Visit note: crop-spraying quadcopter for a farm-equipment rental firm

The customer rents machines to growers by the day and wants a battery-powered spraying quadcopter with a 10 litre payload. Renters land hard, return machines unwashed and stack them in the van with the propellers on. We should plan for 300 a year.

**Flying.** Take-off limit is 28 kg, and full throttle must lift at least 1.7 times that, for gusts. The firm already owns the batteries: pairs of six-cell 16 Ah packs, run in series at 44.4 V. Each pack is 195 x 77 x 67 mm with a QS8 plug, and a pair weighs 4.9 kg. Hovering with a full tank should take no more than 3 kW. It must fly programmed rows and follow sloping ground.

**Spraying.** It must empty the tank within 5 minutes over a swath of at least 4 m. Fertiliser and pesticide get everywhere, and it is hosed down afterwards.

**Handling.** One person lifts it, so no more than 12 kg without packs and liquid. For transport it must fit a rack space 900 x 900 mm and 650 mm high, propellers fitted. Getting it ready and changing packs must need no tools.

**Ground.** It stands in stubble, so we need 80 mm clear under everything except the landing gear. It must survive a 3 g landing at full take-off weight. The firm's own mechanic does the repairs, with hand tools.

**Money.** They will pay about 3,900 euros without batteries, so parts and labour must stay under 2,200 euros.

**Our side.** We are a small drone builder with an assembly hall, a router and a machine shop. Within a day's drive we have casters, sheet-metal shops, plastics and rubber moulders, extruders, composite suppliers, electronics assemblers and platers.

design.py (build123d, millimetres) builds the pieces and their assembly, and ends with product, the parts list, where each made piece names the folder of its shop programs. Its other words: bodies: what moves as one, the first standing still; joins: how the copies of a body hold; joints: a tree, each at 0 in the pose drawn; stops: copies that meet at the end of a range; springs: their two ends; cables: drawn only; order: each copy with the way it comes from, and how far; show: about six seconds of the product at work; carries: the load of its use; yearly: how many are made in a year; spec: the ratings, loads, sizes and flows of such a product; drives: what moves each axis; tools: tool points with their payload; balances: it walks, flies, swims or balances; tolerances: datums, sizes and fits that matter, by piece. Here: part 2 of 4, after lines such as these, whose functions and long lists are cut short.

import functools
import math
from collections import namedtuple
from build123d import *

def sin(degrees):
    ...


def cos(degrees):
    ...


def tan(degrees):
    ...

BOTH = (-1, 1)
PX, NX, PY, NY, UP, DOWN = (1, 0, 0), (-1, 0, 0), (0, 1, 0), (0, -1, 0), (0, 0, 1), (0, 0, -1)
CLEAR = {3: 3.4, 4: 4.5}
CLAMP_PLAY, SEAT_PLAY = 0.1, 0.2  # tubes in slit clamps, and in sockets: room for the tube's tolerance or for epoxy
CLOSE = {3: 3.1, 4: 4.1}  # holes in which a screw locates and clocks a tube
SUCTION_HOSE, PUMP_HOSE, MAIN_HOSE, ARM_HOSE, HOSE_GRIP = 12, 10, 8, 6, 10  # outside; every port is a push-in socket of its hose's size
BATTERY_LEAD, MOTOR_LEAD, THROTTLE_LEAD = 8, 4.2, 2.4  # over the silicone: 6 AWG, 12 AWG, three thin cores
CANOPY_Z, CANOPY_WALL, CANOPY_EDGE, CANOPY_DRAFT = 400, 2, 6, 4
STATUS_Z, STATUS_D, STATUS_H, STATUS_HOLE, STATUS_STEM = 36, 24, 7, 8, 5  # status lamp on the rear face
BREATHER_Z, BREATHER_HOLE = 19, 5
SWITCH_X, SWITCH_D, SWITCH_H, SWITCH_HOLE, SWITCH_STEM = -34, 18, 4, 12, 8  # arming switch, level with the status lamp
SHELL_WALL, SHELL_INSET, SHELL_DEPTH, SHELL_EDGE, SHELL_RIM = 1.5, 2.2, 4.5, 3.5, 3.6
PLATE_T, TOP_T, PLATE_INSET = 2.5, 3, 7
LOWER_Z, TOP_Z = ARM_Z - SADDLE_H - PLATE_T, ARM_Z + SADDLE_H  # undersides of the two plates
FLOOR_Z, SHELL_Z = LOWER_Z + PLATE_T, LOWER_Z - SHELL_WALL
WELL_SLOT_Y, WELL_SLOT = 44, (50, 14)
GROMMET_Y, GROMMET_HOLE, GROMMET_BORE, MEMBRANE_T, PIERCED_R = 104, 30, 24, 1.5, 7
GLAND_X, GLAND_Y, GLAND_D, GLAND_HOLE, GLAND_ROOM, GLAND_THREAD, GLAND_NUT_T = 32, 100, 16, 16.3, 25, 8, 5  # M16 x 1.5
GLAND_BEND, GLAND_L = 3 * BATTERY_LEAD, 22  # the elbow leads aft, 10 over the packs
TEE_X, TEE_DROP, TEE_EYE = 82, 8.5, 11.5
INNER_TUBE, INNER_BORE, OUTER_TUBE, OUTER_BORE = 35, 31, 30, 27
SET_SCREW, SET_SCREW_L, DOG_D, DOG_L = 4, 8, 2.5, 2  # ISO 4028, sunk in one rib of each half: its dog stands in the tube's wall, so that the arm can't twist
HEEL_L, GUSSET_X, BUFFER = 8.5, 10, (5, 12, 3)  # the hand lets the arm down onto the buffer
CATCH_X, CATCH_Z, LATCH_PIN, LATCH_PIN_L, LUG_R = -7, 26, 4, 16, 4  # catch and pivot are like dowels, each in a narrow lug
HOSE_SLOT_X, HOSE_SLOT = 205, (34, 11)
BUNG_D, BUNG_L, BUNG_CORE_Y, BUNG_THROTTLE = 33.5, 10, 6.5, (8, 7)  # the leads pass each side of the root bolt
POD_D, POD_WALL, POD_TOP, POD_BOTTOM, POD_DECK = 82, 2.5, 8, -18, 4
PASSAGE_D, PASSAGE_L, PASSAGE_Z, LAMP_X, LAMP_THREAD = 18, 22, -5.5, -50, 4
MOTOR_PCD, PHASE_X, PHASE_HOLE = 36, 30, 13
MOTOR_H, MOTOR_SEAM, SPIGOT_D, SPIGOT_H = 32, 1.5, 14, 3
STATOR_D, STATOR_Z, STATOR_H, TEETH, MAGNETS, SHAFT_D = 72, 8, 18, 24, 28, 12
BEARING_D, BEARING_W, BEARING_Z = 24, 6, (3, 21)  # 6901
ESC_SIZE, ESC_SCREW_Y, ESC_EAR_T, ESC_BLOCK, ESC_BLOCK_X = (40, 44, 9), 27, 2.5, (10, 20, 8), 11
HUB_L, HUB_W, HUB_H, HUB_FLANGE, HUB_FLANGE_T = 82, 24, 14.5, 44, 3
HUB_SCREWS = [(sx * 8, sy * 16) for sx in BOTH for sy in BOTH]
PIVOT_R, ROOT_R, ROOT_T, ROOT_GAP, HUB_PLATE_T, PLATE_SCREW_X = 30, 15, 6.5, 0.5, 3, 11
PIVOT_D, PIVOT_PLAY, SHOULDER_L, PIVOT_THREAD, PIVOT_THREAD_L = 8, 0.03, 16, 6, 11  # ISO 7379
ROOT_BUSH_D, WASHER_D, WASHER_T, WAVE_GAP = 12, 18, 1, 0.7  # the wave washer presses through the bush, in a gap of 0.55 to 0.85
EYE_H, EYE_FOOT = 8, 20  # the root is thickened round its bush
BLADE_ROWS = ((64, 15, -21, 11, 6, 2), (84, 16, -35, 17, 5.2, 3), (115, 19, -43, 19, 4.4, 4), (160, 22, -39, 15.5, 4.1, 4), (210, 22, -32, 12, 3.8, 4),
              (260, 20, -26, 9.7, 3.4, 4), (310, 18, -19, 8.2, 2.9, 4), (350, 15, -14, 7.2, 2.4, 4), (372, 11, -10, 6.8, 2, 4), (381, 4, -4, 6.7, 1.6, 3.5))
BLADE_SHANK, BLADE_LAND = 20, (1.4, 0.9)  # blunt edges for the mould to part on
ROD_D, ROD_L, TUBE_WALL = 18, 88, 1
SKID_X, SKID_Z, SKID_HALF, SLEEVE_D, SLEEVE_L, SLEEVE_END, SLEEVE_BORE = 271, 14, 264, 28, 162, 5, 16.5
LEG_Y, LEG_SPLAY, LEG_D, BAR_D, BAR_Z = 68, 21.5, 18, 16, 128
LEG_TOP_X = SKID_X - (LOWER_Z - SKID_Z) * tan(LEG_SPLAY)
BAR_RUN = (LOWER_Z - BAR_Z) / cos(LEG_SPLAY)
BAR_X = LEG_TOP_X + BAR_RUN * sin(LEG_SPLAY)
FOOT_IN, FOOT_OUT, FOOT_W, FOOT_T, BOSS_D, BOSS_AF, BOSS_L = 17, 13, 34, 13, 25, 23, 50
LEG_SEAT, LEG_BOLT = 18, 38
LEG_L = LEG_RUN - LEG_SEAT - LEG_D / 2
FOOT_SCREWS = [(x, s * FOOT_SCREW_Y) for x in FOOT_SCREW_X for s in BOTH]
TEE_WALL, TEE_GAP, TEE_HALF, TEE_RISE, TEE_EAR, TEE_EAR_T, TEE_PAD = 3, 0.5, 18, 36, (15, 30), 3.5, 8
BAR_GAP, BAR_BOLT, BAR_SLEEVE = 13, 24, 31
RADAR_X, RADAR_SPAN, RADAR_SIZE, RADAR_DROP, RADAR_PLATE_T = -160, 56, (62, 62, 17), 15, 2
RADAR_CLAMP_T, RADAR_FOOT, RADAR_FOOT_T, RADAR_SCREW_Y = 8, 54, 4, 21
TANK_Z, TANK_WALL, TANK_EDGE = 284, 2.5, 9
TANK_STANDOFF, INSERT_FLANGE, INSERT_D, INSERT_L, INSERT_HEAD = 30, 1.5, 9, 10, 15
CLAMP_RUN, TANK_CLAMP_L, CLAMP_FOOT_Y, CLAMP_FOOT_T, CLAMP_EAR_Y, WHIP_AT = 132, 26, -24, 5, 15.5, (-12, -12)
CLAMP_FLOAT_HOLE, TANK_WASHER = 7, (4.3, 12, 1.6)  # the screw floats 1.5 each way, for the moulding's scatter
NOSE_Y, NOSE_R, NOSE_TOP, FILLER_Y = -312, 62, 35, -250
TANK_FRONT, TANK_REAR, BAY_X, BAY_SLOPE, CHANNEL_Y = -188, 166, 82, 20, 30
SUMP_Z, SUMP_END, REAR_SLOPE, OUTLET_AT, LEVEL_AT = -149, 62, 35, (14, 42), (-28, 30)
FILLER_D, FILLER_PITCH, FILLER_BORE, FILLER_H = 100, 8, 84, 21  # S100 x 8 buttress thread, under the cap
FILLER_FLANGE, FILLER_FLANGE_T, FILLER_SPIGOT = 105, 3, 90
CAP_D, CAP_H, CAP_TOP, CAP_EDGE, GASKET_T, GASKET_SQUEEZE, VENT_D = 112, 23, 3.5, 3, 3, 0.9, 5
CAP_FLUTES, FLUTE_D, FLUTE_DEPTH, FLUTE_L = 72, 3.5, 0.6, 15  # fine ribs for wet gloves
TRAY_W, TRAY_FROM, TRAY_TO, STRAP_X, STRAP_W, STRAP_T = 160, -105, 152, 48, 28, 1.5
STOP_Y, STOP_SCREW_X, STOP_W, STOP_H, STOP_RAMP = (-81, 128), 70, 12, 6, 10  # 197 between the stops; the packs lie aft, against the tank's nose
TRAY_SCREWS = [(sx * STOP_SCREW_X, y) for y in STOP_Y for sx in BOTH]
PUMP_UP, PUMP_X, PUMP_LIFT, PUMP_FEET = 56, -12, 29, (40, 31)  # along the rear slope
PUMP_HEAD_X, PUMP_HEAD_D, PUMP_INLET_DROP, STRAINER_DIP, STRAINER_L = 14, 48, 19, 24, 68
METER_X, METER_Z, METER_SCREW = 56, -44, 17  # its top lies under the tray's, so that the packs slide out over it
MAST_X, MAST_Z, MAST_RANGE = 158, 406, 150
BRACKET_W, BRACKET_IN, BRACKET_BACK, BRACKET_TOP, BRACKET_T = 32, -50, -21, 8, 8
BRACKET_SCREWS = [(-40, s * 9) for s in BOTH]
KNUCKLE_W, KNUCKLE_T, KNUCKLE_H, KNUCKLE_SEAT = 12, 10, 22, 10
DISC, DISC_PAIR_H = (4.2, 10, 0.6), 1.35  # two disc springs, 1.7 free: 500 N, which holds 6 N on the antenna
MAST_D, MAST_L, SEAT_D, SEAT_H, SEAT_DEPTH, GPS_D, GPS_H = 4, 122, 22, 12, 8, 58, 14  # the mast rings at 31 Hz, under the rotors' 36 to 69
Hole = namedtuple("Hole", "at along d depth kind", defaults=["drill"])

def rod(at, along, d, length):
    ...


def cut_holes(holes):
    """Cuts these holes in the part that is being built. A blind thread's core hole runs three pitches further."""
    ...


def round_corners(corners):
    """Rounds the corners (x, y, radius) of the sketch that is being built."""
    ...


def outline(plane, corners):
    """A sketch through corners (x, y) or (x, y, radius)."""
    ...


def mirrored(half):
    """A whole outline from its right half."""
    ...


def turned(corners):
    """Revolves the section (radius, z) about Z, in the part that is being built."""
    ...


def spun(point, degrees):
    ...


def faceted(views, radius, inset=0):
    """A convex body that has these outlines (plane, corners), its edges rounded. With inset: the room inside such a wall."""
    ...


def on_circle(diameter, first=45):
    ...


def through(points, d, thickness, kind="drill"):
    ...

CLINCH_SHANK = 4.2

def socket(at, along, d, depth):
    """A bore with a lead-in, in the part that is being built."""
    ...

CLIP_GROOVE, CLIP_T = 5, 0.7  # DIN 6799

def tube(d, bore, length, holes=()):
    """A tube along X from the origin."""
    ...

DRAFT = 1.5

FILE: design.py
def aerofoil(radius, lead, trail, pitch, thick, high, hand):
    """A cambered section with a small upright land at each edge. hand is 1 for anticlockwise, -1 for clockwise."""
    x, chord, tops, bottoms = radius - PIVOT_R, lead - trail, [], []
    for s, full in ((0, 0), (0.06, 0.5), (0.16, 0.85), (0.32, 1), (0.55, 0.82), (0.78, 0.45), (1, 0)):
        land = BLADE_LAND[0] + (BLADE_LAND[1] - BLADE_LAND[0]) * s
        half = (land + (thick - land) * full) / 2
        middle = high - chord * s * tan(pitch) + 0.035 * chord * 4 * s * (1 - s) if thick < ROOT_T else 0
        half = half if thick < ROOT_T else ROOT_T / 2
        tops.append((x, hand * (lead - chord * s), middle + half))
        bottoms.append((x, hand * (lead - chord * s), middle - half))
    steps = [0, 0.09, 0.19, 0.34, 0.56, 0.78, 1]
    return Wire([Edge.make_spline([Vector(p) for p in tops], parameters=steps), Edge.make_line(tops[-1], bottoms[-1]),
                 Edge.make_spline([Vector(p) for p in reversed(bottoms)], parameters=[1 - s for s in reversed(steps)]), Edge.make_line(bottoms[0], tops[0])])


def blade(hand):
    """Origin on the pivot, span along X. The root is moulded round its bush."""
    shank = (PIVOT_R + BLADE_SHANK, ROOT_R, -ROOT_R, 0, ROOT_T, 0)
    with BuildPart() as piece:
        add(Solid.make_loft([aerofoil(*row, hand) for row in (shank, *BLADE_ROWS)]))
        with BuildSketch():
            Circle(ROOT_R)
            Rectangle(BLADE_SHANK, 2 * ROOT_R, align=(Align.MIN, Align.CENTER))
        extrude(amount=ROOT_T / 2, both=True)
        turned([(0, -EYE_H / 2), (WASHER_D / 2, -EYE_H / 2), (EYE_FOOT / 2, -ROOT_T / 2), (EYE_FOOT / 2, ROOT_T / 2), (WASHER_D / 2, EYE_H / 2), (0, EYE_H / 2)])
        Cylinder(ROOT_BUSH_D / 2, EYE_H, mode=Mode.SUBTRACT)
    return piece.part


def make_blade_ccw():
    return blade(1)


def make_blade_cw():
    return blade(-1)


# ======================================================================== Landing gear
FOOT_HOLES = [Hole((x * cos(LEG_SPLAY), y, -x * sin(LEG_SPLAY)), (-sin(LEG_SPLAY), 0, -cos(LEG_SPLAY)), 4, 8.7, "tap") for x, y in FOOT_SCREWS]
BOSS_HOLES = [Hole((0, BOSS_AF / 2, -LEG_BOLT), NY, CLEAR[3], BOSS_AF + 0.5)]


def make_leg_socket():
    """In the leg's frame: a wedge under the body, and a boss that takes the leg."""
    slope = tan(LEG_SPLAY)
    with BuildPart() as piece:
        extrude(outline(Plane.XY.offset(-FOOT_T), [(x, s * FOOT_W / 2, 4) for x, s in ((-FOOT_IN, -1), (FOOT_OUT, -1), (FOOT_OUT, 1), (-FOOT_IN, 1))]), 2 * FOOT_T)
        extrude(outline(Plane.XZ, [(-30, 30 * slope), (30, -30 * slope), (30, 30), (-30, 30)]), FOOT_W, both=True, mode=Mode.SUBTRACT)
        with BuildSketch(Plane.XY.offset(-BOSS_L)):
            Circle(BOSS_D / 2)
            Rectangle(BOSS_D, BOSS_AF, mode=Mode.INTERSECT)
        extrude(amount=BOSS_L - FOOT_T)
        socket((0, 0, -BOSS_L), UP, LEG_D + SEAT_PLAY, BOSS_L - LEG_SEAT)
        cut_holes(FOOT_HOLES + BOSS_HOLES)
    return piece.part


def cross_holes(places, d, along=NY):
    return [Hole(tuple(Vector(x, 0, 0) - Vector(along) * d / 2), along, CLEAR[3], d + 0.5) for x in places]


REAR_LEG_HOLES = cross_holes([LEG_BOLT - LEG_SEAT], LEG_D) + [Hole((CLAMP_RUN - LEG_SEAT, 0, LEG_D / 2), DOWN, CLOSE[3], 3)]  # the second locates the tank clamp
FRONT_LEG_HOLES = REAR_LEG_HOLES + cross_holes([BAR_RUN - LEG_SEAT], LEG_D)
SKID_L, BAR_L = 2 * (SKID_HALF - SLEEVE_END), 2 * (BAR_X - BAR_GAP)
SKID_HOLES = cross_holes([SKID_L / 2 + s * LEG_Y for s in BOTH], LEG_D, DOWN)
BAR_HOLES = cross_holes([BAR_BOLT - BAR_GAP, BAR_L - BAR_BOLT + BAR_GAP], BAR_D)


def make_front_leg():
    return tube(LEG_D, LEG_D - 2 * TUBE_WALL, LEG_L, FRONT_LEG_HOLES)


def make_rear_leg():
    return tube(LEG_D, LEG_D - 2 * TUBE_WALL, LEG_L, REAR_LEG_HOLES)


def make_skid():
    return tube(LEG_D, LEG_D - 2 * TUBE_WALL, SKID_L, SKID_HOLES)


def make_crossbar():
    return tube(BAR_D, BAR_D - 2 * TUBE_WALL, BAR_L, BAR_HOLES)


def make_skid_sleeve():
    """Its closed end is at z = 0."""
    with BuildPart() as sleeve:
        turned([(0, 0), (SLEEVE_D / 2, 0, 3), (SLEEVE_D / 2, SLEEVE_L - 5, 3), (LEG_D / 2 + 3, SLEEVE_L), (SLEEVE_BORE / 2, SLEEVE_L), (SLEEVE_BORE / 2, SLEEVE_END), (0, SLEEVE_END)])
    return sleeve.part


def tee_half(sleeves, bolts, ears=()):
    """Half of a split tee, above z = 0. sleeves: (start, direction, tube, length); bolts: (x, y, height of the pad)."""
    with BuildPart() as half:
        for k, (start, along, d, length) in enumerate(sleeves):
            add(rod(start, along, d + 2 * TEE_WALL - k, length))
        for x, y, high in bolts:
            add(Solid.make_cone(TEE_PAD / 2 + high * tan(DRAFT), TEE_PAD / 2, high, Plane((x, y, 0))))
        for x, y in ears:
            extrude(outline(Plane.XY, [(0, y - TEE_PAD / 2), (x, y - TEE_PAD / 2), (x, y + TEE_PAD / 2), (0, y + TEE_PAD / 2)]), TEE_EAR_T - 0.5)
        for start, along, d, length in sleeves:
            add(rod(start, along, d, length), mode=Mode.SUBTRACT)
        split(bisect_by=Plane.XY.offset(TEE_GAP / 2), keep=Keep.TOP)
        cut_holes([Hole((x, y, high), DOWN, CLEAR[3], high) for x, y, high in bolts])
    return half.part


SKID_TEE_SLEEVES = [((-TEE_HALF, 0, 0), PX, LEG_D, 2 * TEE_HALF), ((0, 0, 0), PY, LEG_D + 0.02, TEE_RISE)]
SKID_TEE_EARS = [(s * TEE_EAR[0], TEE_EAR[1]) for s in BOTH]
PAD_H = LEG_D / 2 + TEE_WALL + 0.5


def make_skid_tee():
    """The skid runs along X and the leg along Y."""
    return tee_half(SKID_TEE_SLEEVES, [(0, 0, PAD_H)] + [(x, y, TEE_EAR_T) for x, y in SKID_TEE_EARS], SKID_TEE_EARS)


def bar_tee_sleeves(hand):
    leg = (hand * sin(LEG_SPLAY), cos(LEG_SPLAY), 0)
    return [(tuple(Vector(leg) * -TEE_HALF), leg, LEG_D, 2 * TEE_HALF), ((0, 0, 0), (hand, 0, 0), BAR_D, BAR_SLEEVE)]


def make_bar_tee_left():
    return tee_half(bar_tee_sleeves(1), [(0, 0, PAD_H), (BAR_BOLT, 0, PAD_H)])


def make_bar_tee_right():
    return tee_half(bar_tee_sleeves(-1), [(0, 0, PAD_H), (-BAR_BOLT, 0, PAD_H)])


CLAMP_EAR_W, CLAMP_SLIT, CLAMP_WALL, WHIP_EYE = 11, 2, 3, 6.5
CLAMP_RING = LEG_D / 2 + CLAMP_WALL
TANK_CLAMP_HOLES = [Hole((CLAMP_EAR_W / 2, CLAMP_EAR_Y, 0), NX, CLEAR[3], CLAMP_EAR_W + 0.5), Hole((CLAMP_FOOT_T - TANK_STANDOFF, CLAMP_FOOT_Y, 0), NX, CLAMP_FLOAT_HOLE, CLAMP_FOOT_T + 0.5),
                    Hole((*WHIP_AT, TANK_CLAMP_L / 2), DOWN, WHIP_EYE, TANK_CLAMP_L + 0.5), Hole((CLAMP_RING, 0, 0), NX, 3, CLAMP_WALL + 1, "tap through")]


def make_tank_clamp():
    """A length of extruded profile: a slit ring that a screw locates on the leg, a foot on the tank and an eye for a whip antenna."""
    ring, foot = CLAMP_RING, CLAMP_FOOT_T - TANK_STANDOFF
    with BuildPart() as clamp:
        with BuildSketch():
            Circle(ring)
            Rectangle(CLAMP_EAR_W, CLAMP_EAR_Y + 4, align=(Align.CENTER, Align.MIN))
            add(outline(Plane.XY, [(0, -3), (0, -9), (foot, -9, 2), (foot, CLAMP_FOOT_Y - 8, 1), (-TANK_STANDOFF, CLAMP_FOOT_Y - 8, 1), (-TANK_STANDOFF, -3, 2)]))
            SlotCenterPoint(Vector(WHIP_AT) * 0.7, WHIP_AT, 11)
            Circle((LEG_D + SEAT_PLAY) / 2, mode=Mode.SUBTRACT)
            Rectangle(CLAMP_SLIT, 4 * ring, align=(Align.CENTER, Align.MIN), mode=Mode.SUBTRACT)
        extrude(amount=TANK_CLAMP_L / 2, both=True)
        cut_holes(TANK_CLAMP_HOLES)
    return clamp.part


RADAR_PINCH = BAR_D / 2 + 6
RADAR_CLAMP_HOLES = ([Hole((0, -CLAMP_EAR_W / 2, RADAR_PINCH), PY, CLEAR[3], CLAMP_EAR_W + 0.5)]
                     + [Hole((0, s * RADAR_SCREW_Y, RADAR_FOOT_T - RADAR_DROP), DOWN, CLEAR[3], RADAR_FOOT_T + 0.5) for s in BOTH])


def make_radar_clamp():
    """Origin on the crossbar's axis."""
    ring, foot = BAR_D / 2 + CLAMP_WALL, RADAR_FOOT_T - RADAR_DROP
    with BuildPart() as clamp:
        with BuildSketch(Plane.YZ):
            Circle(ring)
            Rectangle(CLAMP_EAR_W, RADAR_PINCH + 4, align=(Align.CENTER, Align.MIN))
            add(outline(Plane.XY, mirrored([(RADAR_FOOT / 2, -RADAR_DROP), (RADAR_FOOT / 2, foot), (ring, foot, 3.2), (ring, 0)])))
            round_corners([(s * CLAMP_EAR_W / 2, math.sqrt(ring**2 - (CLAMP_EAR_W / 2) ** 2), 3.2) for s in BOTH])
            Circle(BAR_D / 2 + CLAMP_PLAY / 2, mode=Mode.SUBTRACT)
            Rectangle(CLAMP_SLIT, 4 * ring, align=(Align.CENTER, Align.MIN), mode=Mode.SUBTRACT)
        extrude(amount=RADAR_CLAMP_T / 2, both=True)
        cut_holes(RADAR_CLAMP_HOLES)
    return clamp.part


RADAR_SCREW_XY = [(sx * RADAR_SPAN / 2, sy * RADAR_SCREW_Y) for sx in BOTH for sy in BOTH]


def make_radar_plate():
    with BuildPart() as plate:
        with BuildSketch():
            RectangleRounded(RADAR_SIZE[0] + 8, RADAR_SIZE[1] + 4, 4)
        extrude(amount=RADAR_PLATE_T)
        cut_holes(through(RADAR_SCREW_XY, CLEAR[3], RADAR_PLATE_T))
    return plate.part


# ======================================================================== Tank
def leg_frame(sx, sy):
    return Pos(sx * LEG_TOP_X, sy * LEG_Y, LOWER_Z) * Rot(0, 0, 90 - 90 * sx) * Rot(0, -LEG_SPLAY, 0)


def tank_side(z, back=0):
    """Half the tank's width at that height, on the flank that lies parallel to the legs."""
    return LEG_TOP_X + (LOWER_Z - TANK_Z - z) * tan(LEG_SPLAY) - (TANK_STANDOFF + INSERT_FLANGE) / cos(LEG_SPLAY) - back


def rear_slope(y):
    return SUMP_Z + (y - SUMP_END) * tan(REAR_SLOPE)


def tank_lumps():
    """The convex bodies that the tank is blended from, each as its outlines from the front, the side and above."""
    shoulder = [(BAY_X - 24 * tan(BAY_SLOPE), -24), (tank_side(-24, 3), -24), (tank_side(6, 3), 6), (112, 17), (BAY_X + 17 * tan(BAY_SLOPE), 17)]
    shoulder_sides = ([(-146, -30), (12 - CHANNEL_Y, -30), (-CHANNEL_Y, 22), (-146, 22)], [(CHANNEL_Y - 12, -30), (140, -30), (158, -10), (146, 22), (CHANNEL_Y, 22)])
    nose_plan = mirrored([(NOSE_R, NOSE_Y, NOSE_R - 6), (NOSE_R + 2, -100)])
    return [
        [(Plane.XZ, mirrored([(96, -84), (tank_side(-32), -32), (tank_side(0), 0)])),  # body
         (Plane.YZ, [(TANK_FRONT, 5), (TANK_FRONT, -46), (-150, -88), (146, -88), (TANK_REAR, -62), (TANK_REAR, 5)]),
         (Plane.XY, mirrored([(54, TANK_FRONT - 2), (150, -138), (150, 136), (116, TANK_REAR + 2)]))],
        [(Plane.XZ, mirrored([(102, -114), (152, -46), (tank_side(-16, 3), -16)])),  # belly
         (Plane.YZ, [(-112, -10), (-60, -118), (60, -118), (126, -80), (144, -10)])],
        [(Plane.XZ, mirrored([(58, SUMP_Z), (82, -124), (104, -50)])),  # sump
         (Plane.YZ, [(-124, -40), (-102, -98), (-64, -134), (-10, SUMP_Z - 1), (SUMP_END - 1.4, SUMP_Z - 1), (158, rear_slope(158)), (158, -40)])],
        [(Plane.XZ, mirrored([(60, -102), (84, -78), (98, -30)])),  # keel
         (Plane.YZ, [(-184, -24), (-198, -62), (-168, -104), (-40, -104), (-40, -24)]),
         (Plane.XY, mirrored([(56, -200), (100, -160), (100, -30)]))],
        [(Plane.YZ, [(NOSE_Y - 5, NOSE_TOP), (NOSE_Y - 5, 6), (-186, -72), (-110, -72), (-142, 14), (-184, NOSE_TOP)]), (Plane.XY, nose_plan)],  # nose
        [(Plane.XZ, mirrored([(tank_side(-26, 1.5), -26), (tank_side(19, 1.5), 19), (40, 30)])),  # front wall of the bay
         (Plane.YZ, [(-200, -30), (-114, -30), (-138, 34), (-200, 34)]), (Plane.XY, mirrored([(52, TANK_FRONT), (146, -138.5), (146, -110)]))],
        *[[(Plane.XZ, [(s * x, z) for x, z in shoulder]), (Plane.YZ, side)] for s in BOTH for side in shoulder_sides],  # shoulders, with the strap's channel between them
    ]


@functools.cache
def tank_body(inset=0):
    """The tank's outside, or the room in it."""
    with BuildPart() as body:
        for views in tank_lumps():
            add(faceted(views, TANK_EDGE, inset))
    return body.part


TANK = Pos(0, 0, TANK_Z)
# The pump's frame: Z out of the rear slope, Y up along it
PUMP_FACE = Pos(PUMP_X, SUMP_END, SUMP_Z) * Rot(REAR_SLOPE, 0, 0) * Pos(0, PUMP_UP, 0) * Rot(0, 180, 0)
METER_FACE = Pos(METER_X, TANK_REAR, METER_Z) * Rot(-90, 0, 0)
LEGS = [(sx, sy) for sy in BOTH for sx in BOTH]  # the front pair first
CLAMP_FRAMES = [leg_frame(sx, sy) * Pos(0, 0, -CLAMP_RUN) * Rot(0 if sx * sy < 0 else 180, 0, 0) for sx, sy in LEGS]
# Where the inserts sit, Z out of the tank
SIDE_INSERTS = [TANK.inverse() * f * Pos(-TANK_STANDOFF - INSERT_FLANGE, CLAMP_FOOT_Y, 0) * Rot(0, 90, 0) for f in CLAMP_FRAMES]
TRAY_INSERTS = [Pos(x, y, 0) for x, y in TRAY_SCREWS]
PUMP_INSERTS = [PUMP_FACE * Pos(sx * PUMP_FEET[0], sy * PUMP_FEET[1], 0) for sx in BOTH for sy in BOTH]
METER_INSERTS = [METER_FACE * Pos(s * METER_SCREW, 0, 0) for s in BOTH]
INSERTS = SIDE_INSERTS + TRAY_INSERTS + PUMP_INSERTS + METER_INSERTS
OUTLET_HOLE, LEVEL_HOLE = 20, 16
TANK_HOLES = ([Hole(tuple(p.position), tuple(-p.z_axis.direction), INSERT_D, TANK_WALL + 1) for p in INSERTS]
              + [Hole((*at, SUMP_Z), UP, d, TANK_WALL + 1) for at, d in ((OUTLET_AT, OUTLET_HOLE), (LEVEL_AT, LEVEL_HOLE))])


def make_tank():
    with BuildPart() as tank:
        add(tank_body())
        add(tank_body(TANK_WALL), mode=Mode.SUBTRACT)
        cut_holes(TANK_HOLES + [Hole((0, FILLER_Y, NOSE_TOP), DOWN, FILLER_SPIGOT, TANK_WALL + 1)])
    return tank.part


def make_filler_neck():
    """Spin-welded into the nose, above the liquid; the flange's underside is at z = 0."""
    with BuildPart() as neck:
        turned([(FILLER_BORE / 2, -TANK_WALL - 1), (FILLER_SPIGOT / 2, -TANK_WALL - 1), (FILLER_SPIGOT / 2, 0), (FILLER_FLANGE / 2, 0), (FILLER_FLANGE / 2, FILLER_FLANGE_T), (FILLER_D / 2, FILLER_FLANGE_T),
                (FILLER_D / 2, FILLER_H - 2), (FILLER_D / 2 - 2, FILLER_H), (FILLER_BORE / 2, FILLER_H)])
    return neck.part


CAP_RELIEF, CAP_ROOM, GASKET_BORE = GASKET_T, FILLER_D + 1, FILLER_BORE - 2


def make_cap():
    """Its top is at z = 0. The hole takes the valve that lets air in as the tank empties."""
    with BuildPart() as cap:
        turned([(VENT_D / 2, 0), (CAP_D / 2, 0, CAP_EDGE), (CAP_D / 2, -CAP_H), (FILLER_D / 2, -CAP_H), (FILLER_D / 2, -CAP_TOP - CAP_RELIEF), (CAP_ROOM / 2, -CAP_TOP - CAP_RELIEF),
                (CAP_ROOM / 2, -CAP_TOP), (VENT_D / 2, -CAP_TOP)])
        with PolarLocations((CAP_D + FLUTE_D) / 2 - FLUTE_DEPTH, CAP_FLUTES):
            Cylinder(FLUTE_D / 2, 2 * FLUTE_L, mode=Mode.SUBTRACT)
    return cap.part


def make_cap_gasket():
    """Soft closed-cell polyethylene: a hand's torque squeezes it by 30 %."""
    with BuildPart() as gasket:
        turned([(GASKET_BORE / 2, 0), (CAP_ROOM / 2, 0), (CAP_ROOM / 2, GASKET_T), (GASKET_BORE / 2, GASKET_T)])
    return gasket.part


TRAY_HOLES = [Hole((x, y, PLATE_T), DOWN, CLEAR[4], PLATE_T + 0.5) for x, y in TRAY_SCREWS]
TRAY_SLOT, TRAY_SLOT_Y, TRAY_SLOT_X = (54, 8), (-58, -40, 40, 58, 76, 94), 34


def make_battery_tray():
    """Takes two packs of 195 x 77 side by side; slots drain it and take the strap."""
    with BuildPart() as tray:
        with BuildSketch():
            with Locations((0, (TRAY_FROM + TRAY_TO) / 2)):
                RectangleRounded(TRAY_W, TRAY_TO - TRAY_FROM, 8)
            for s in BOTH:
                with Locations(*[(s * TRAY_SLOT_X, y) for y in TRAY_SLOT_Y]):
                    SlotOverall(*TRAY_SLOT, rotation=s * 25, mode=Mode.SUBTRACT)
                with Locations((s * STRAP_X, 0)):
                    SlotOverall(STRAP_W + 1.5, 5, rotation=90, mode=Mode.SUBTRACT)
        extrude(amount=PLATE_T)
        cut_holes(TRAY_HOLES)
    return tray.part


STOP_SECTION = [(-STOP_W / 2, 0), (STOP_W / 2 + STOP_RAMP, 0), (STOP_W / 2 + STOP_RAMP, 1), (STOP_W / 2, STOP_H), (-STOP_W / 2, STOP_H)]
STOP_HOLES = through([(s * STOP_SCREW_X, 0) for s in BOTH], CLEAR[4], STOP_H, "sink")


def make_pack_stop():
    """A pack rides in over the ramp and drops behind the square face, where the strap holds it down."""
    with BuildPart() as stop:
        extrude(outline(Plane.YZ, STOP_SECTION), TRAY_W / 2, both=True)
        cut_holes(STOP_HOLES)
    return stop.part


# ======================================================================== Masts
BRACKET_SEAT = SHELL_Z - MAST_Z
BRACKET_HOLES = [Hole((x, y, BRACKET_SEAT), DOWN, 4, BRACKET_T + 0.5, "tap through") for x, y in BRACKET_SCREWS]
BRACKET_PIVOT = Hole((0, -KNUCKLE_T / 2, 0), NY, 4, (BRACKET_W - KNUCKLE_T) / 2 + 0.5, "tap through")


def make_mast_bracket():
    """Reaches out from under the body. The wall of its recess stops the mast upright and folded."""
    half, bottom = KNUCKLE_W / 2, BRACKET_SEAT - BRACKET_T
    corner = -half * tan((180 - MAST_RANGE) / 2)
    with BuildPart() as bracket:
        extrude(outline(Plane.XZ, [(BRACKET_IN, bottom, 3), (8, bottom, 3), (8, BRACKET_TOP, 7), (-12, BRACKET_TOP, 2), (BRACKET_BACK, -2, 2), (BRACKET_BACK, BRACKET_SEAT), (BRACKET_IN, BRACKET_SEAT)]), BRACKET_W / 2, both=True)
        recess = [(-half, 20), (-half, corner, 5.2), (-half + 30 * sin(MAST_RANGE), corner + 30 * cos(MAST_RANGE)), (20, -30), (20, 20)]
        extrude(outline(Plane.XZ.offset(KNUCKLE_T / 2), recess), -BRACKET_W, mode=Mode.SUBTRACT)
        cut_holes(BRACKET_HOLES + [BRACKET_PIVOT])
    return bracket.part


KNUCKLE_PIVOT = Hole((0, KNUCKLE_T / 2, 0), NY, 4.2, KNUCKLE_T + 0.5)
KNUCKLE_SOCKET = Hole((0, 0, KNUCKLE_H), DOWN, MAST_D + 0.1, KNUCKLE_H - KNUCKLE_SEAT)


def make_mast_knuckle():
    half = KNUCKLE_W / 2
    with BuildPart() as knuckle:
        with BuildSketch(Plane.XZ):
            Circle(half - 0.3)
            add(outline(Plane.XY, mirrored([(half - 0.3, 0), (half, 5), (half, 12), (4, KNUCKLE_H)])))
        extrude(amount=KNUCKLE_T / 2, both=True)
        cut_holes([KNUCKLE_PIVOT, KNUCKLE_SOCKET])
    return knuckle.part


def make_mast():
    with BuildPart() as mast:
        Cylinder(MAST_D / 2, MAST_L, align=(Align.CENTER, Align.CENTER, Align.MIN))
    return mast.part


SEAT_STEM, SEAT_T, SEAT_CONE = 9, 2, 4


def make_antenna_seat():
    bore = MAST_D / 2 + 0.05
    with BuildPart() as seat:
        turned([(bore, 0), (SEAT_STEM / 2, 0), (SEAT_STEM / 2, SEAT_H - SEAT_T - SEAT_CONE), (SEAT_D / 2, SEAT_H - SEAT_T), (SEAT_D / 2, SEAT_H), (0, SEAT_H), (0, SEAT_DEPTH), (bore, SEAT_DEPTH)])
    return seat.part


# ======================================================================== Standard parts
def hex_socket(across, top, depth):
    with BuildSketch(Plane.XY.offset(top)) as key:
        RegularPolygon(across / 2, 6, major_radius=False)
    extrude(key.sketch, -depth, mode=Mode.SUBTRACT)


def shank(d, length):
    return [(0, -length), (0.38 * d, -length), (d / 2, 0.12 * d - length)]


@functools.cache
def cap_screw(d, length):
    """ISO 4762"""
    head = {3: 5.5, 4: 7}[d] / 2
    with BuildPart() as screw:
        turned([*shank(d, length), (d / 2, 0), (head, 0), (head, 0.9 * d), (head - 0.1 * d, d), (0, d)])
        hex_socket({3: 2.5, 4: 3}[d], d, 0.55 * d)
    return screw.part


@functools.cache
def button_screw(d, length):
    """ISO 7380"""
    head, high = 0.95 * d, 0.55 * d
    with BuildPart() as screw:
        turned([*shank(d, length), (d / 2, 0), (head, 0), (head, 0.15 * high), (0.8 * head, 0.65 * high), (0.45 * head, high), (0, high)])
        hex_socket({3: 2, 4: 2.5}[d], high, 0.35 * d)
    return screw.part


@functools.cache
def countersunk_screw(d, length):
    """ISO 10642"""
    head = 1.12 * d
    with BuildPart() as screw:
        turned([*shank(d, length), (d / 2, d / 2 - head), (head, 0), (0, 0)])
        hex_socket(2.5, 0, 1.8)
    return screw.part


@functools.cache
def make_set_screw():
    """ISO 4028. The shoulder behind its dog is at z = 0."""
    r, top, chamfer = SET_SCREW / 2, SET_SCREW_L - DOG_L, 0.4
    with BuildPart() as screw:
        turned([(0, -DOG_L), (DOG_D / 2, -DOG_L), (DOG_D / 2, 0), (r - chamfer, 0), (r, chamfer), (r, top - chamfer), (r - chamfer, top), (0, top)])
        hex_socket(2, top, 2.5)
    return screw.part


@functools.cache
def lock_nut(d):
    """ISO 10511"""
    across, body, high = {3: (5.5, 2.4, 4), 4: (7, 3.2, 5)}[d]
    with BuildPart() as nut:
        with BuildSketch():
            RegularPolygon(across / 2, 6, major_radius=False)
        extrude(amount=body)
        turned([(0, body), (0.47 * across, body), (0.4 * across, high), (0, high)])
        add(rod((0, 0, 0), UP, d, high), mode=Mode.SUBTRACT)
    return nut.part


def ring(bore, outside, high):
    with BuildPart() as piece:
        turned([(bore / 2, 0), (outside / 2, 0), (outside / 2, high), (bore / 2, high)])
    return piece.part


def lathe_part(corners):
    with BuildPart() as piece:
        turned(corners)
    return piece.part


BOOT_SCREW_L = 13


def make_tapping_screw():
    with BuildPart() as screw:
        turned([(0, -BOOT_SCREW_L), (0.3, -BOOT_SCREW_L), (1.45, 2.3 - BOOT_SCREW_L), (1.45, 0), (2.75, 0), (2.75, 1.4), (1.8, 2.4), (0, 2.4)])
        with Locations((0, 0, 2.4)):
            Box(2.8, 0.6, 2.4, mode=Mode.SUBTRACT)
            Box(0.6, 2.8, 2.4, mode=Mode.SUBTRACT)
    return screw.part


def make_blade_bolt():
    """ISO 7379"""
    r, core = (PIVOT_D - PIVOT_PLAY) / 2, PIVOT_THREAD / 2
    with BuildPart() as bolt:
        turned([*shank(PIVOT_THREAD, SHOULDER_L + PIVOT_THREAD_L), (core, -SHOULDER_L), (r - 0.2, -SHOULDER_L), (r, 0.2 - SHOULDER_L), (r, 0), (6.5, 0), (6.5, 5), (6, 5.5), (0, 5.5)])
        hex_socket(4, 5.5, 3.3)
    return bolt.part


def make_blade_bush():
    return ring(PIVOT_D, ROOT_BUSH_D, EYE_H)


def make_disc_springs():
    """A pair, rim to rim, as fitted."""
    bore, outside, t = DISC
    inner, outer, rise = bore / 2, outside / 2, DISC_PAIR_H / 2 - t
    return lathe_part([(inner, 0), (outer, rise), (outer, DISC_PAIR_H - rise), (inner, DISC_PAIR_H), (inner, DISC_PAIR_H - t), (outer - 0.2, DISC_PAIR_H / 2), (inner, t)])


def make_fold_buffer():
    """Hangs from z = 0."""
    with BuildPart() as buffer:
        Box(*BUFFER, align=(Align.CENTER, Align.CENTER, Align.MAX))
    return buffer.part


def make_e_clip():
    with BuildPart() as clip:
        with BuildSketch():
            Circle(5.5)
            Circle(CLIP_GROOVE / 2, mode=Mode.SUBTRACT)
            add(outline(Plane.XY, [(0, -2.05), (2, -2.05), (6, -3.2), (6, 3.2), (2, 2.05), (0, 2.05)]), mode=Mode.SUBTRACT)
        extrude(amount=CLIP_T)
    return clip.part


def make_dowel():
    r = LATCH_PIN / 2
    return lathe_part([(0, 0), (r - 0.4, 0), (r, 0.4), (r, LATCH_PIN_L - 0.4), (r - 0.4, LATCH_PIN_L), (0, LATCH_PIN_L)])


def make_clinch_nut():
    return lathe_part([(1.5, -0.9), (CLINCH_SHANK / 2, -0.9), (CLINCH_SHANK / 2, 0), (3.15, 0), (3.15, 1.5), (1.5, 1.5)])


INSERT_THREAD = 9


def make_tank_insert():
    """Spin-welded under its flange and closed at its inner end, so that the tank stays tight."""
    end = INSERT_FLANGE - INSERT_THREAD
    return lathe_part([(0, -INSERT_L), (INSERT_D / 2 - 0.5, -INSERT_L), (INSERT_D / 2, 0.5 - INSERT_L), (INSERT_D / 2, 0), (INSERT_HEAD / 2, 0), (INSERT_HEAD / 2, INSERT_FLANGE), (2, INSERT_FLANGE), (2, end), (0, end)])


def belly_grommet(leads):
    """Closed by a membrane, which is pierced for each lead and grips it."""
    r, bore, lip, top = GROMMET_HOLE / 2, GROMMET_BORE / 2, 1.5, SHELL_WALL + PLATE_T
    low, high = (top - MEMBRANE_T) / 2, (top + MEMBRANE_T) / 2
    with BuildPart() as grommet:
        turned([(0, low), (bore, low), (bore, -lip), (r + lip, -lip), (r + lip, 0), (r, 0), (r, top), (r + lip, top), (r + lip, top + lip), (bore, top + lip), (bore, high), (0, high)])
        cut_holes([Hole((*spun((PIERCED_R, 0), a), high), DOWN, d, top) for a, d in leads.values()])
    return grommet.part

def make_tube_bung():
    """Shuts the inner tube's mouth round the leads, so that what gets into an arm stays out of the body."""
    holes = [Hole((0, s * BUNG_CORE_Y, 0), PX, MOTOR_LEAD, BUNG_L + 1) for s in BOTH] + [Hole((0, *BUNG_THROTTLE), PX, THROTTLE_LEAD, BUNG_L + 1)]
    with BuildPart() as bung:
        add(rod((0, 0, 0), PX, BUNG_D, BUNG_L))
        chamfer(edges().filter_by(GeomType.CIRCLE).sort_by(Axis.X)[-1], 2)
        cut_holes(holes)
    return bung.part


def make_breather():
    """Buttons into the canopy, whose outside is at z = 0. Its membrane passes air, and no spray."""
    r, under = BREATHER_HOLE / 2, -CANOPY_WALL
    return lathe_part([(0, 2), (r + 1.5, 2, 1), (r + 1.5, 0), (r + 0.25, 0), (r + 0.25, under), (r + 1, under), (r - 0.5, under - 2), (1, under - 2), (1, 1), (0, 1)])


def hexagon(across, z, high):
    with BuildSketch(Plane.XY.offset(z)) as sketch:
        RegularPolygon(across / 2, 6, major_radius=False)
    extrude(sketch.sketch, high)


def make_gland():
    """A swept elbow that grips a battery lead, so that a pull on the plug doesn't reach the board."""
    mouth = (0, -GLAND_BEND, GLAND_BEND)
    with BuildPart() as gland:
        add(rod((0, 0, 0), DOWN, GLAND_D, GLAND_THREAD))
        add(rod((0, 0, 0), UP, 21, 3))
        add(rod(mouth, NY, 16, GLAND_L))
        with BuildSketch(Plane(mouth, x_dir=PX, z_dir=NY).offset(5)):
            RegularPolygon(19 / 2, 6, major_radius=False)
        extrude(amount=12)
        for d, mode in ((14, Mode.ADD), (BATTERY_LEAD + 0.5, Mode.SUBTRACT)):
            with BuildSketch():
                Circle(d / 2)
            revolve(axis=Axis((0, -GLAND_BEND, 0), PX), revolution_arc=90, mode=mode)
        cut_holes([Hole((0, 0, -GLAND_THREAD), UP, BATTERY_LEAD + 1.5, GLAND_THREAD + 0.5), Hole((0, -GLAND_BEND - GLAND_L, GLAND_BEND), PY, BATTERY_LEAD, GLAND_L + 0.5)])
    return gland.part


def make_gland_nut():
    with BuildPart() as nut:
        hexagon(22, 0, GLAND_NUT_T)
        add(rod((0, 0, 0), UP, GLAND_D, GLAND_NUT_T), mode=Mode.SUBTRACT)
    return nut.part


EDGING_WALL, EDGING_LIP, EDGING_T = 1, 1.5, 0.8


def oval(slot, grow):
    with BuildSketch() as sketch:
        SlotOverall(slot[0] + 2 * grow, slot[1] + 2 * grow)
    return sketch.sketch


def make_slot_grommet():
    """Lines a slot of the well cover, whose underside is at z = 0."""
    with BuildPart() as grommet:
        extrude(Pos(0, 0, -EDGING_T) * oval(WELL_SLOT, EDGING_LIP), PLATE_T + 2 * EDGING_T)
        extrude(oval(WELL_SLOT, 2 * EDGING_LIP) - oval(WELL_SLOT, 0), PLATE_T, mode=Mode.SUBTRACT)
        extrude(oval(WELL_SLOT, -EDGING_WALL), 2 * PLATE_T, both=True, mode=Mode.SUBTRACT)
    return grommet.part


def make_hose_grommet():
    """Lines the hose's slot; origin on the inner tube's axis."""
    length = 2 * HOSE_SLOT[0]
    wall, lips = (Pos(-length / 2, 0, 0) * tube(INNER_TUBE + grow, INNER_BORE - grow, length) for grow in (0, 2 * EDGING_T))
    with BuildPart() as grommet:
        extrude(oval(HOSE_SLOT, EDGING_LIP), -INNER_TUBE)
        add(lips, mode=Mode.INTERSECT)
        add(wall - extrude(oval(HOSE_SLOT, 0), -INNER_TUBE, mode=Mode.PRIVATE), mode=Mode.SUBTRACT)
        extrude(oval(HOSE_SLOT, -EDGING_WALL), -INNER_TUBE, mode=Mode.SUBTRACT)
    return grommet.part


BUSH_L, BUSH_WALL = 19, 0.8


def make_pod_bush():
    """Lines the passage from the tube into the pod; its slit passes the lamp's stem."""
    with BuildPart() as bush:
        add(tube(PASSAGE_D + 0.3, PASSAGE_D - 2 * BUSH_WALL, BUSH_L))
        Box(2 * BUSH_L, LAMP_THREAD + 1, PASSAGE_D, align=(Align.CENTER, Align.CENTER, Align.MAX), mode=Mode.SUBTRACT)
    return bush.part


def make_phase_bush():
    """Takes the motor's three leads through the deck, whose underside is at z = 0."""
    r, top = PHASE_HOLE / 2, POD_DECK + MOTOR_SEAM
    return lathe_part([(r - 1.5, -1), (r + 1.5, -1), (r + 1.5, 0), (r + 0.3, 0), (r + 0.3, top), (r - 1.5, top)])


def make_vent_valve():
    """Buttons into the cap, whose top is at z = 0. Lets air in, and no liquid out."""
    r, under = VENT_D / 2, -CAP_TOP
    return lathe_part([(1, 0.8), (r + 1.5, 0.8), (r + 1.5, 0), (r + 0.25, 0), (r + 0.25, under), (r + 1, under), (1.5, under - 4), (0, under - 7), (0, under - 5), (1, under - 3)])


# ======================================================================== Bought units
MOTOR_FOOT, MOTOR_TUBE, BELL_ROOF = 6, 30, 29


def make_motor_base():
    top, (low, high) = BEARING_Z[1] + BEARING_W, BEARING_Z
    with BuildPart() as base:
        turned([(BEARING_D / 2, 0), (POD_D / 2, 0), (POD_D / 2, MOTOR_SEAM), (23, MOTOR_SEAM), (23, MOTOR_FOOT), (MOTOR_TUBE / 2 + 1, MOTOR_FOOT), (MOTOR_TUBE / 2 + 1, STATOR_Z), (MOTOR_TUBE / 2, STATOR_Z),
                (MOTOR_TUBE / 2, top), (BEARING_D / 2, top), (BEARING_D / 2, high), (10.5, high), (10.5, low + BEARING_W), (BEARING_D / 2, low + BEARING_W)])
        cut_holes([Hole((x, y, 0), UP, 4, MOTOR_FOOT + 0.5) for x, y in on_circle(MOTOR_PCD)] + [Hole((PHASE_X, 0, 0), UP, PHASE_HOLE, MOTOR_SEAM + 0.5)])
    return base.part


COIL_IN, COIL_OUT, COIL_END = 24.5, 34, 2.5


def make_motor_stator():
    """The wound stack on its spoked hub."""
    with BuildPart() as stator:
        with BuildSketch(Plane.XY.offset(STATOR_Z)):
            Circle(COIL_IN)
            with PolarLocations((COIL_IN + STATOR_D / 2 - 1) / 2, TEETH):
                Rectangle(STATOR_D / 2 - COIL_IN + 0.8, 5.4)
            Circle(MOTOR_TUBE / 2, mode=Mode.SUBTRACT)
            with PolarLocations(19, 6):
                Circle(2.5, mode=Mode.SUBTRACT)
        extrude(amount=STATOR_H)
        for z in (STATOR_Z - COIL_END, STATOR_Z + STATOR_H):
            turned([(COIL_IN, z), (COIL_OUT, z), (COIL_OUT, z + COIL_END), (COIL_IN, z + COIL_END)])
    return stator.part


BELL_THREAD = 5.5


def make_motor_bell():
    """The turning bell with its magnets, shaft and end washer."""
    r, shaft, (low, high) = POD_D / 2, SHAFT_D / 2, BEARING_Z
    with BuildPart() as bell:
        turned([(0, 1), (7.5, 1), (7.5, low), (shaft, low), (shaft, high + BEARING_W), (7.5, high + BEARING_W), (7.5, BELL_ROOF), (15.5, BELL_ROOF), (15.5, MOTOR_H - BELL_THREAD), (22, MOTOR_H - BELL_THREAD),
                (22, BELL_ROOF), (r - 2, BELL_ROOF), (r - 2, MOTOR_SEAM + 0.8), (r, MOTOR_SEAM + 0.8), (r, MOTOR_H - 4), (r - 0.5, MOTOR_H - 3.5), (r, MOTOR_H - 3), (r, MOTOR_H - 2), (r - 1.5, MOTOR_H - 1),
                (HUB_FLANGE / 2 + 2, MOTOR_H), (SPIGOT_D / 2 - 0.02, MOTOR_H), (SPIGOT_D / 2 - 0.02, MOTOR_H + SPIGOT_H), (0, MOTOR_H + SPIGOT_H)])
        with BuildSketch(Plane.XY.offset(STATOR_Z)):
            with PolarLocations(STATOR_D / 2 + 2, MAGNETS):
                Rectangle(3, 6.5)
        extrude(amount=STATOR_H)
        cut_holes([Hole((x, y, MOTOR_H), DOWN, 3, BELL_THREAD + 0.2) for x, y in HUB_SCREWS] + [Hole((x, y, MOTOR_H), DOWN, 6, 3.2) for x, y in on_circle(64)])
    return bell.part


def case(size, radius=3, ports=(), holes=()):
    """A housing that stands on z = 0. ports: (x, y, length, width) of its sockets."""
    with BuildPart() as box:
        with BuildSketch():
            RectangleRounded(size[0], size[1], radius)
        extrude(amount=size[2])
        chamfer(box.edges().group_by(Axis.Z)[-1], 1)
        for x, y, length, width in ports:
            with Locations((x, y, size[2] / 2)):
                Box(length, width, size[2] / 2)
        cut_holes(holes)
    return box.part


CONTROLLER, MODULE, HUB_BOX, PORT = (56, 40, 15), (50, 32, 14), (30, 50, 12), 5
MODULE_Y, BUS_HUB_X = 94, 87


def make_speed_controller():
    with BuildPart() as controller:
        add(case(ESC_SIZE))
        with BuildSketch():
            SlotCenterToCenter(2 * ESC_SCREW_Y, 9, rotation=90)
            with Locations(*[(0, s * ESC_SCREW_Y) for s in BOTH]):
                Circle(CLEAR[3] / 2, mode=Mode.SUBTRACT)
        extrude(amount=ESC_EAR_T)
        with Locations((ESC_BLOCK_X, 0, ESC_SIZE[2])):  # the phase leads' sockets
            Box(*ESC_BLOCK, align=(Align.CENTER, Align.CENTER, Align.MIN))
    return controller.part


def make_flight_controller():
    return case(CONTROLLER, ports=[(0, s * CONTROLLER[1] / 2, 46, 2 * PORT) for s in BOTH] + [(s * CONTROLLER[0] / 2, 0, 2 * PORT, 24) for s in BOTH])


def make_module():
    return case(MODULE, ports=[(0, MODULE[1] / 2, 36, 2 * PORT)])


def make_bus_hub():
    return case(HUB_BOX, ports=[(0, s * HUB_BOX[1] / 2, 22, 2 * PORT) for s in BOTH] + [(-HUB_BOX[0] / 2, 0, 2 * PORT, 12)])


RADAR_THREAD = 8


def make_radar():
    """Stands on z = 0, its window upward."""
    return case(RADAR_SIZE, 4, holes=[Hole((x, y, 0), UP, 3, RADAR_THREAD) for x, y in RADAR_SCREW_XY])


def make_lamp():
    return lathe_part([(0, LAMP_THREAD), (LAMP_THREAD / 2, LAMP_THREAD), (LAMP_THREAD / 2, 0), (9.5, 0), (9.5, -14, 5), (0, -14)])


def make_status_lamp():
    stem = STATUS_HOLE / 2 - 0.05
    return lathe_part([(0, -STATUS_STEM), (stem, -STATUS_STEM), (stem, 0), (STATUS_D / 2, 0), (STATUS_D / 2, STATUS_H - 2, 2), (STATUS_D / 4, STATUS_H), (0, STATUS_H)])


def make_arming_switch():
    """Its collar stands higher than the button, so that a knock doesn't press it."""
    stem, button, sunk = SWITCH_HOLE / 2 - 0.05, SWITCH_D / 2 - 3, SWITCH_H - 1.5
    return lathe_part([(0, -SWITCH_STEM), (stem, -SWITCH_STEM), (stem, 0), (SWITCH_D / 2, 0), (SWITCH_D / 2, SWITCH_H, 1), (button, SWITCH_H), (button, sunk), (0, sunk)])


def make_gps():
    return lathe_part([(0, 0), (GPS_D / 2 - 6, 0), (GPS_D / 2, 3, 2), (GPS_D / 2, GPS_H - 4, 2), (GPS_D / 2 - 8, GPS_H - 1, 10), (0, GPS_H)])


WHIP_BASE, WHIP_L = 14, 60


def make_whip():
    """Its stem lies along the leg, with a bead over the clamp's eye; the whip hangs plumb from the knee."""
    knee = (0, 0, -WHIP_BASE)
    with BuildPart() as whip:
        r = WHIP_EYE / 2
        turned([(0, 0), (r + 0.15, 0), (r + 0.15, TANK_CLAMP_L), (r + 0.6, TANK_CLAMP_L), (r - 0.6, TANK_CLAMP_L + 4), (0, TANK_CLAMP_L + 4)])
        add(rod(knee, UP, 9.5, WHIP_BASE))
        with Locations(knee):
            Sphere(5)
        add(Solid.make_cone(4.2, 2.3, WHIP_L, Plane(knee, z_dir=(-sin(LEG_SPLAY), 0, -cos(LEG_SPLAY)))))
    return whip.part


NOZZLE_L, NOZZLE_PORT, NOZZLE_PINCH, NOZZLE_EARS = 32, HOSE_GRIP + 1, (-13.5, 8), 10


def make_nozzle_body():
    """Pinches the drop rod, whose end is at z = 0; the side boss holds the anti-drip diaphragm."""
    with BuildPart() as body:
        turned([(2, 1), (ARM_HOSE / 2, 1), (ARM_HOSE / 2, NOZZLE_PORT), (5.5, NOZZLE_PORT), (5.5, 0), (ROD_D / 2, 0), (ROD_D / 2, 14), (11, 14), (11, -2), (8, -4), (10, -8), (10, -24), (8.5, -26), (8.5, -NOZZLE_L - 6), (2, -NOZZLE_L - 6)])
        for x, d, length in ((4, 21, 14), (18, 26, 12), (30, 14, 9)):
            add(rod((x, 0, -15), PX, d, length))
        with BuildSketch(Plane.YZ.offset(18)):
            with Locations((0, -15)):
                with PolarLocations(13, 6):
                    Circle(1.5)
        extrude(amount=12)
        with Locations((NOZZLE_PINCH[0], 0, NOZZLE_PINCH[1])):
            Box(8, NOZZLE_EARS, 9)
            Box(12, 1.2, 14, mode=Mode.SUBTRACT)
        cut_holes([Hole((NOZZLE_PINCH[0], -s * NOZZLE_EARS / 2, NOZZLE_PINCH[1]), (0, s, 0), d, NOZZLE_EARS / 2) for s, d in ((1, CLEAR[3]), (-1, 3))])
    return body.part


def make_nozzle_cap():
    """Quarter-turn cap with its flat-fan tip."""
    with BuildPart() as cap:
        turned([(8.5, 0), (12, 0), (12, -10, 1), (9, -11), (8.5, -18, 2), (0.8, -18), (0.8, -14), (2, -12), (2, -6), (8.5, -6)])
        with Locations(*[(0, s * 12, -5) for s in BOTH]):
            Box(4, 5, 10)
        with Locations((0, 0, -18)):
            Box(1.2, 10, 3, mode=Mode.SUBTRACT)
    return cap.part


def plug_section(plane, width, height):
    """The keyed outline of a two-pole plug."""
    w, h, key = width / 2, height / 2, height / 3
    return outline(plane, [(-w, -h), (w - key, -h), (w, key - h), (w, h - key), (w - key, h), (-w, h)])


XT90, XT30, QS8 = (21, 10.4, 14, 26), (10.2, 5.2, 5, 11), (26, 13, 0, 30)  # width, height, length of socket and of plug


def xt_socket(width, height, length, _):
    with BuildPart() as piece:
        extrude(plug_section(Plane.XY, width, height), length)
        extrude(plug_section(Plane.XY, width - 2, height - 2), length + height * 0.8)
    return piece.part


def xt_plug(width, height, _, length):
    with BuildPart() as piece:
        extrude(plug_section(Plane.XY, width, height), length)
        extrude(plug_section(Plane.XY, width - 2, height - 2), height * 0.8, mode=Mode.SUBTRACT)
    return piece.part


def make_battery_plug():
    """Its leads enter at z = 0."""
    width, height, _, length = QS8
    with BuildPart() as plug:
        extrude(plug_section(Plane.XY, width, height), length)
        extrude(plug_section(Plane.XY.offset(length), width - 2, height - 2), -height, mode=Mode.SUBTRACT)
        for s in BOTH:
            add(rod((s * width / 4, 0, length - height), UP, 8, height - 1))
    return plug.part


def push_in(mouth, way, hose, depth):
    """A push-in socket that opens that way, and the passage behind it, in the part that is being built."""
    cut_holes([Hole(mouth, -Vector(way), hose, HOSE_GRIP), Hole(mouth, -Vector(way), hose * 0.7, depth)])


TEE_ARM, TEE_EYE_T = 22, 7


def hose_tee(run):
    """The run, for hoses of that size, lies along X, and the branch for the main hose along Y."""
    ways = (PX, NX, PY)
    with BuildPart() as tee:
        add(rod((4 - TEE_ARM, 0, 0), PX, 14, 2 * TEE_ARM - 8))
        add(rod((0, 0, 0), PY, 13.6, TEE_ARM - 4))
        for way in ways:
            add(rod((0, 0, 0), way, 11, TEE_ARM))
        extrude(outline(Plane.XY.offset(TEE_DROP - TEE_EYE_T), [(1, 1), (TEE_EYE + 4, 1), (TEE_EYE + 4, TEE_EYE + 4, 3), (1, TEE_EYE + 4)]), TEE_EYE_T)
        for way, hose in zip(ways, (run, run, MAIN_HOSE)):
            push_in(Vector(way) * TEE_ARM, way, hose, TEE_ARM + 1)
        cut_holes([Hole((TEE_EYE, TEE_EYE, TEE_DROP), DOWN, CLEAR[3], TEE_EYE_T)])
    return tee.part


PUMP_AT = (TANK * PUMP_FACE * Pos(0, 0, PUMP_LIFT)).position
PUMP_FOOT_T, PUMP_PORT, PORT_D, PORT_THREAD = 4, 30, 13, 8
STRAINER_WAY = (0, cos(STRAINER_DIP), -sin(STRAINER_DIP))
HEAD_X = PUMP_HEAD_X - PUMP_X


def make_pump():
    """Origin on its axis, over the middle of its foot."""
    foot = Plane((Pos(PUMP_AT).inverse() * TANK * PUMP_FACE * Pos(0, 0, INSERT_FLANGE)))
    with BuildPart() as pump:
        for x, d, length in ((-72, 36, 8), (-64, 42, 58), (-6, 38, 12), (HEAD_X - 20, PUMP_HEAD_D, 40)):
            add(rod((x, 0, 0), PX, d, length))
        with BuildSketch(foot):
            RectangleRounded(2 * PUMP_FEET[0] + 12, 2 * PUMP_FEET[1] + 12, 5)
            with GridLocations(2 * PUMP_FEET[0], 2 * PUMP_FEET[1], 2, 2):
                Circle(CLEAR[4] / 2, mode=Mode.SUBTRACT)
        extrude(amount=PUMP_FOOT_T)
        with BuildSketch(foot):
            Rectangle(2 * PUMP_FEET[0], 20)
        extrude(amount=12)
        inlet = (HEAD_X, 0, -PUMP_INLET_DROP)
        add(rod(inlet, NY, SUCTION_HOSE + 5, PUMP_PORT + 4))
        add(rod((HEAD_X, 0, 0), STRAINER_WAY, 19, PUMP_PORT))
        push_in(Vector(inlet) + Vector(0, -PUMP_PORT - 4, 0), NY, SUCTION_HOSE, 24)
        cut_holes([Hole(Vector(HEAD_X, 0, 0) + Vector(STRAINER_WAY) * PUMP_PORT, tuple(-Vector(STRAINER_WAY)), PORT_D, PORT_THREAD + 2)])
    return pump.part


STRAINER_BOWL, STRAINER_PORT = 44, (0, 22, 9)


def make_strainer():
    return lathe_part([(4, -PORT_THREAD), (PORT_D / 2, -PORT_THREAD), (PORT_D / 2, 0), (11, 0), (11, STRAINER_BOWL - 8), (8, STRAINER_BOWL - 6), (8, STRAINER_BOWL + 4), (4, STRAINER_BOWL + 4)])


def make_strainer_cap():
    """Its hose leaves from the side."""
    length = STRAINER_L - STRAINER_BOWL
    with BuildPart() as cap:
        turned([(8, -4), (13, -4), (13, length - 10), (8, length - 8), (7, length), (0, length), (0, 12), (4, 12), (4, 4), (8, 4)])
        add(rod(STRAINER_PORT, NY, PUMP_HOSE + 4.5, 13))
        push_in(STRAINER_PORT, PY, PUMP_HOSE, STRAINER_PORT[1])
    return cap.part


OUTLET_DROP = TANK_Z + SUMP_Z - PUMP_AT.Z + PUMP_INLET_DROP
OUTLET_PORT, OUTLET_BORE, OUTLET_END, DRAIN_D, DRAIN_THREAD = (0, 24, -OUTLET_DROP), 14, -OUTLET_DROP - 13, 16, 7  # M16 x 1.5


def make_outlet():
    """Filter housing under the sump, with the suction port on its side; the tank's underside is at z = 0."""
    bore, top = OUTLET_BORE / 2, TANK_WALL + 0.5
    with BuildPart() as outlet:
        add(rod(OUTLET_PORT, NY, SUCTION_HOSE + 5, OUTLET_PORT[1]))
        turned([(0, top), (OUTLET_HOLE / 2, top), (OUTLET_HOLE / 2, 0), (16, 0), (16, -3), (11, -3), (11, OUTLET_END), (0, OUTLET_END)])
        cut_holes([Hole((0, 0, top), DOWN, 2 * bore, top - OUTLET_END), Hole((0, 0, OUTLET_END), UP, DRAIN_D, DRAIN_THREAD + 1)])
        push_in(OUTLET_PORT, PY, SUCTION_HOSE, OUTLET_PORT[1])
    return outlet.part


def make_drain_plug():
    """Screws out by hand with the suction screen on it, and drains the tank."""
    cage, top = OUTLET_BORE / 2 - 0.1, -OUTLET_END
    with BuildPart() as plug:
        turned([(0, 0), (DRAIN_D / 2, 0), (DRAIN_D / 2, DRAIN_THREAD), (cage, DRAIN_THREAD), (cage, top), (cage - 1.2, top), (cage - 1.2, 2), (0, 2)])
        hexagon(22, -6, 6)
        cut_holes([Hole((0, cage, top - OUTLET_DROP), NY, 8.5, 2 * cage + 1)])
    return plug.part


LEVEL_THREAD, LEVEL_BOSS_T = 10, 5  # M10 x 1


def make_level_boss():
    r, bore, top = LEVEL_HOLE / 2, LEVEL_THREAD / 2, TANK_WALL + 0.5
    return lathe_part([(bore, top), (r, top), (r, 0), (r + 4, 0), (r + 4, -LEVEL_BOSS_T), (bore, -LEVEL_BOSS_T)])


def make_level_switch():
    return lathe_part([(0, 31), (4, 31), (4, 8), (LEVEL_THREAD / 2, 8), (LEVEL_THREAD / 2, 0), (9, 0), (9, -5), (4, -5), (4, -10), (0, -10)])


METER_D, METER_EAR, METER_PORT_Y, METER_PORT_L = 20, 3, -38, 20
METER_AXIS = INSERT_FLANGE + METER_D / 2
METER_IN, METER_OUT = (0, METER_PORT_Y, METER_AXIS + METER_PORT_L), (METER_PORT_L, METER_PORT_Y, METER_AXIS)
METER_SENSOR_Y, METER_SENSOR_D, METER_SENSOR_L = -2, 22, 46


def make_flow_meter():
    """Stands on the tank's rear wall, Z out of it. Both ports are at its upper end: the inlet faces aft, the outlet away from the packs' way."""
    with BuildPart() as meter:
        add(rod((0, 28, METER_AXIS), NY, METER_D, 36 - METER_PORT_Y))
        with BuildSketch(Plane.XY.offset(INSERT_FLANGE)):
            SlotCenterToCenter(2 * METER_SCREW, 12)
            with Locations(*[(s * METER_SCREW, 0) for s in BOTH]):
                Circle(CLEAR[4] / 2, mode=Mode.SUBTRACT)
        extrude(amount=METER_EAR)
        add(rod((0, METER_SENSOR_Y, METER_AXIS), UP, 14, METER_D))
        add(rod((0, METER_SENSOR_Y, METER_AXIS + METER_SENSOR_L), DOWN, METER_SENSOR_D, METER_SENSOR_L - 16))
        ports = ((METER_IN, UP, PUMP_HOSE), (METER_OUT, PX, MAIN_HOSE))
        for mouth, way, hose in ports:
            add(rod(mouth, -Vector(way), hose + 4.5, METER_PORT_L))
        for mouth, way, hose in ports:
            push_in(mouth, way, hose, METER_PORT_L + 3)
    return meter.part


STRAP_ENDS = {-1: [(56, 18), (80, 44), (102, 61), (126, 69), (139, 58), (142, 26), (146, -10), (154, -60)], 1: [(57, 13), (82, 24), (108, 26), (130, 15), (143, -11), (154, -46)]}
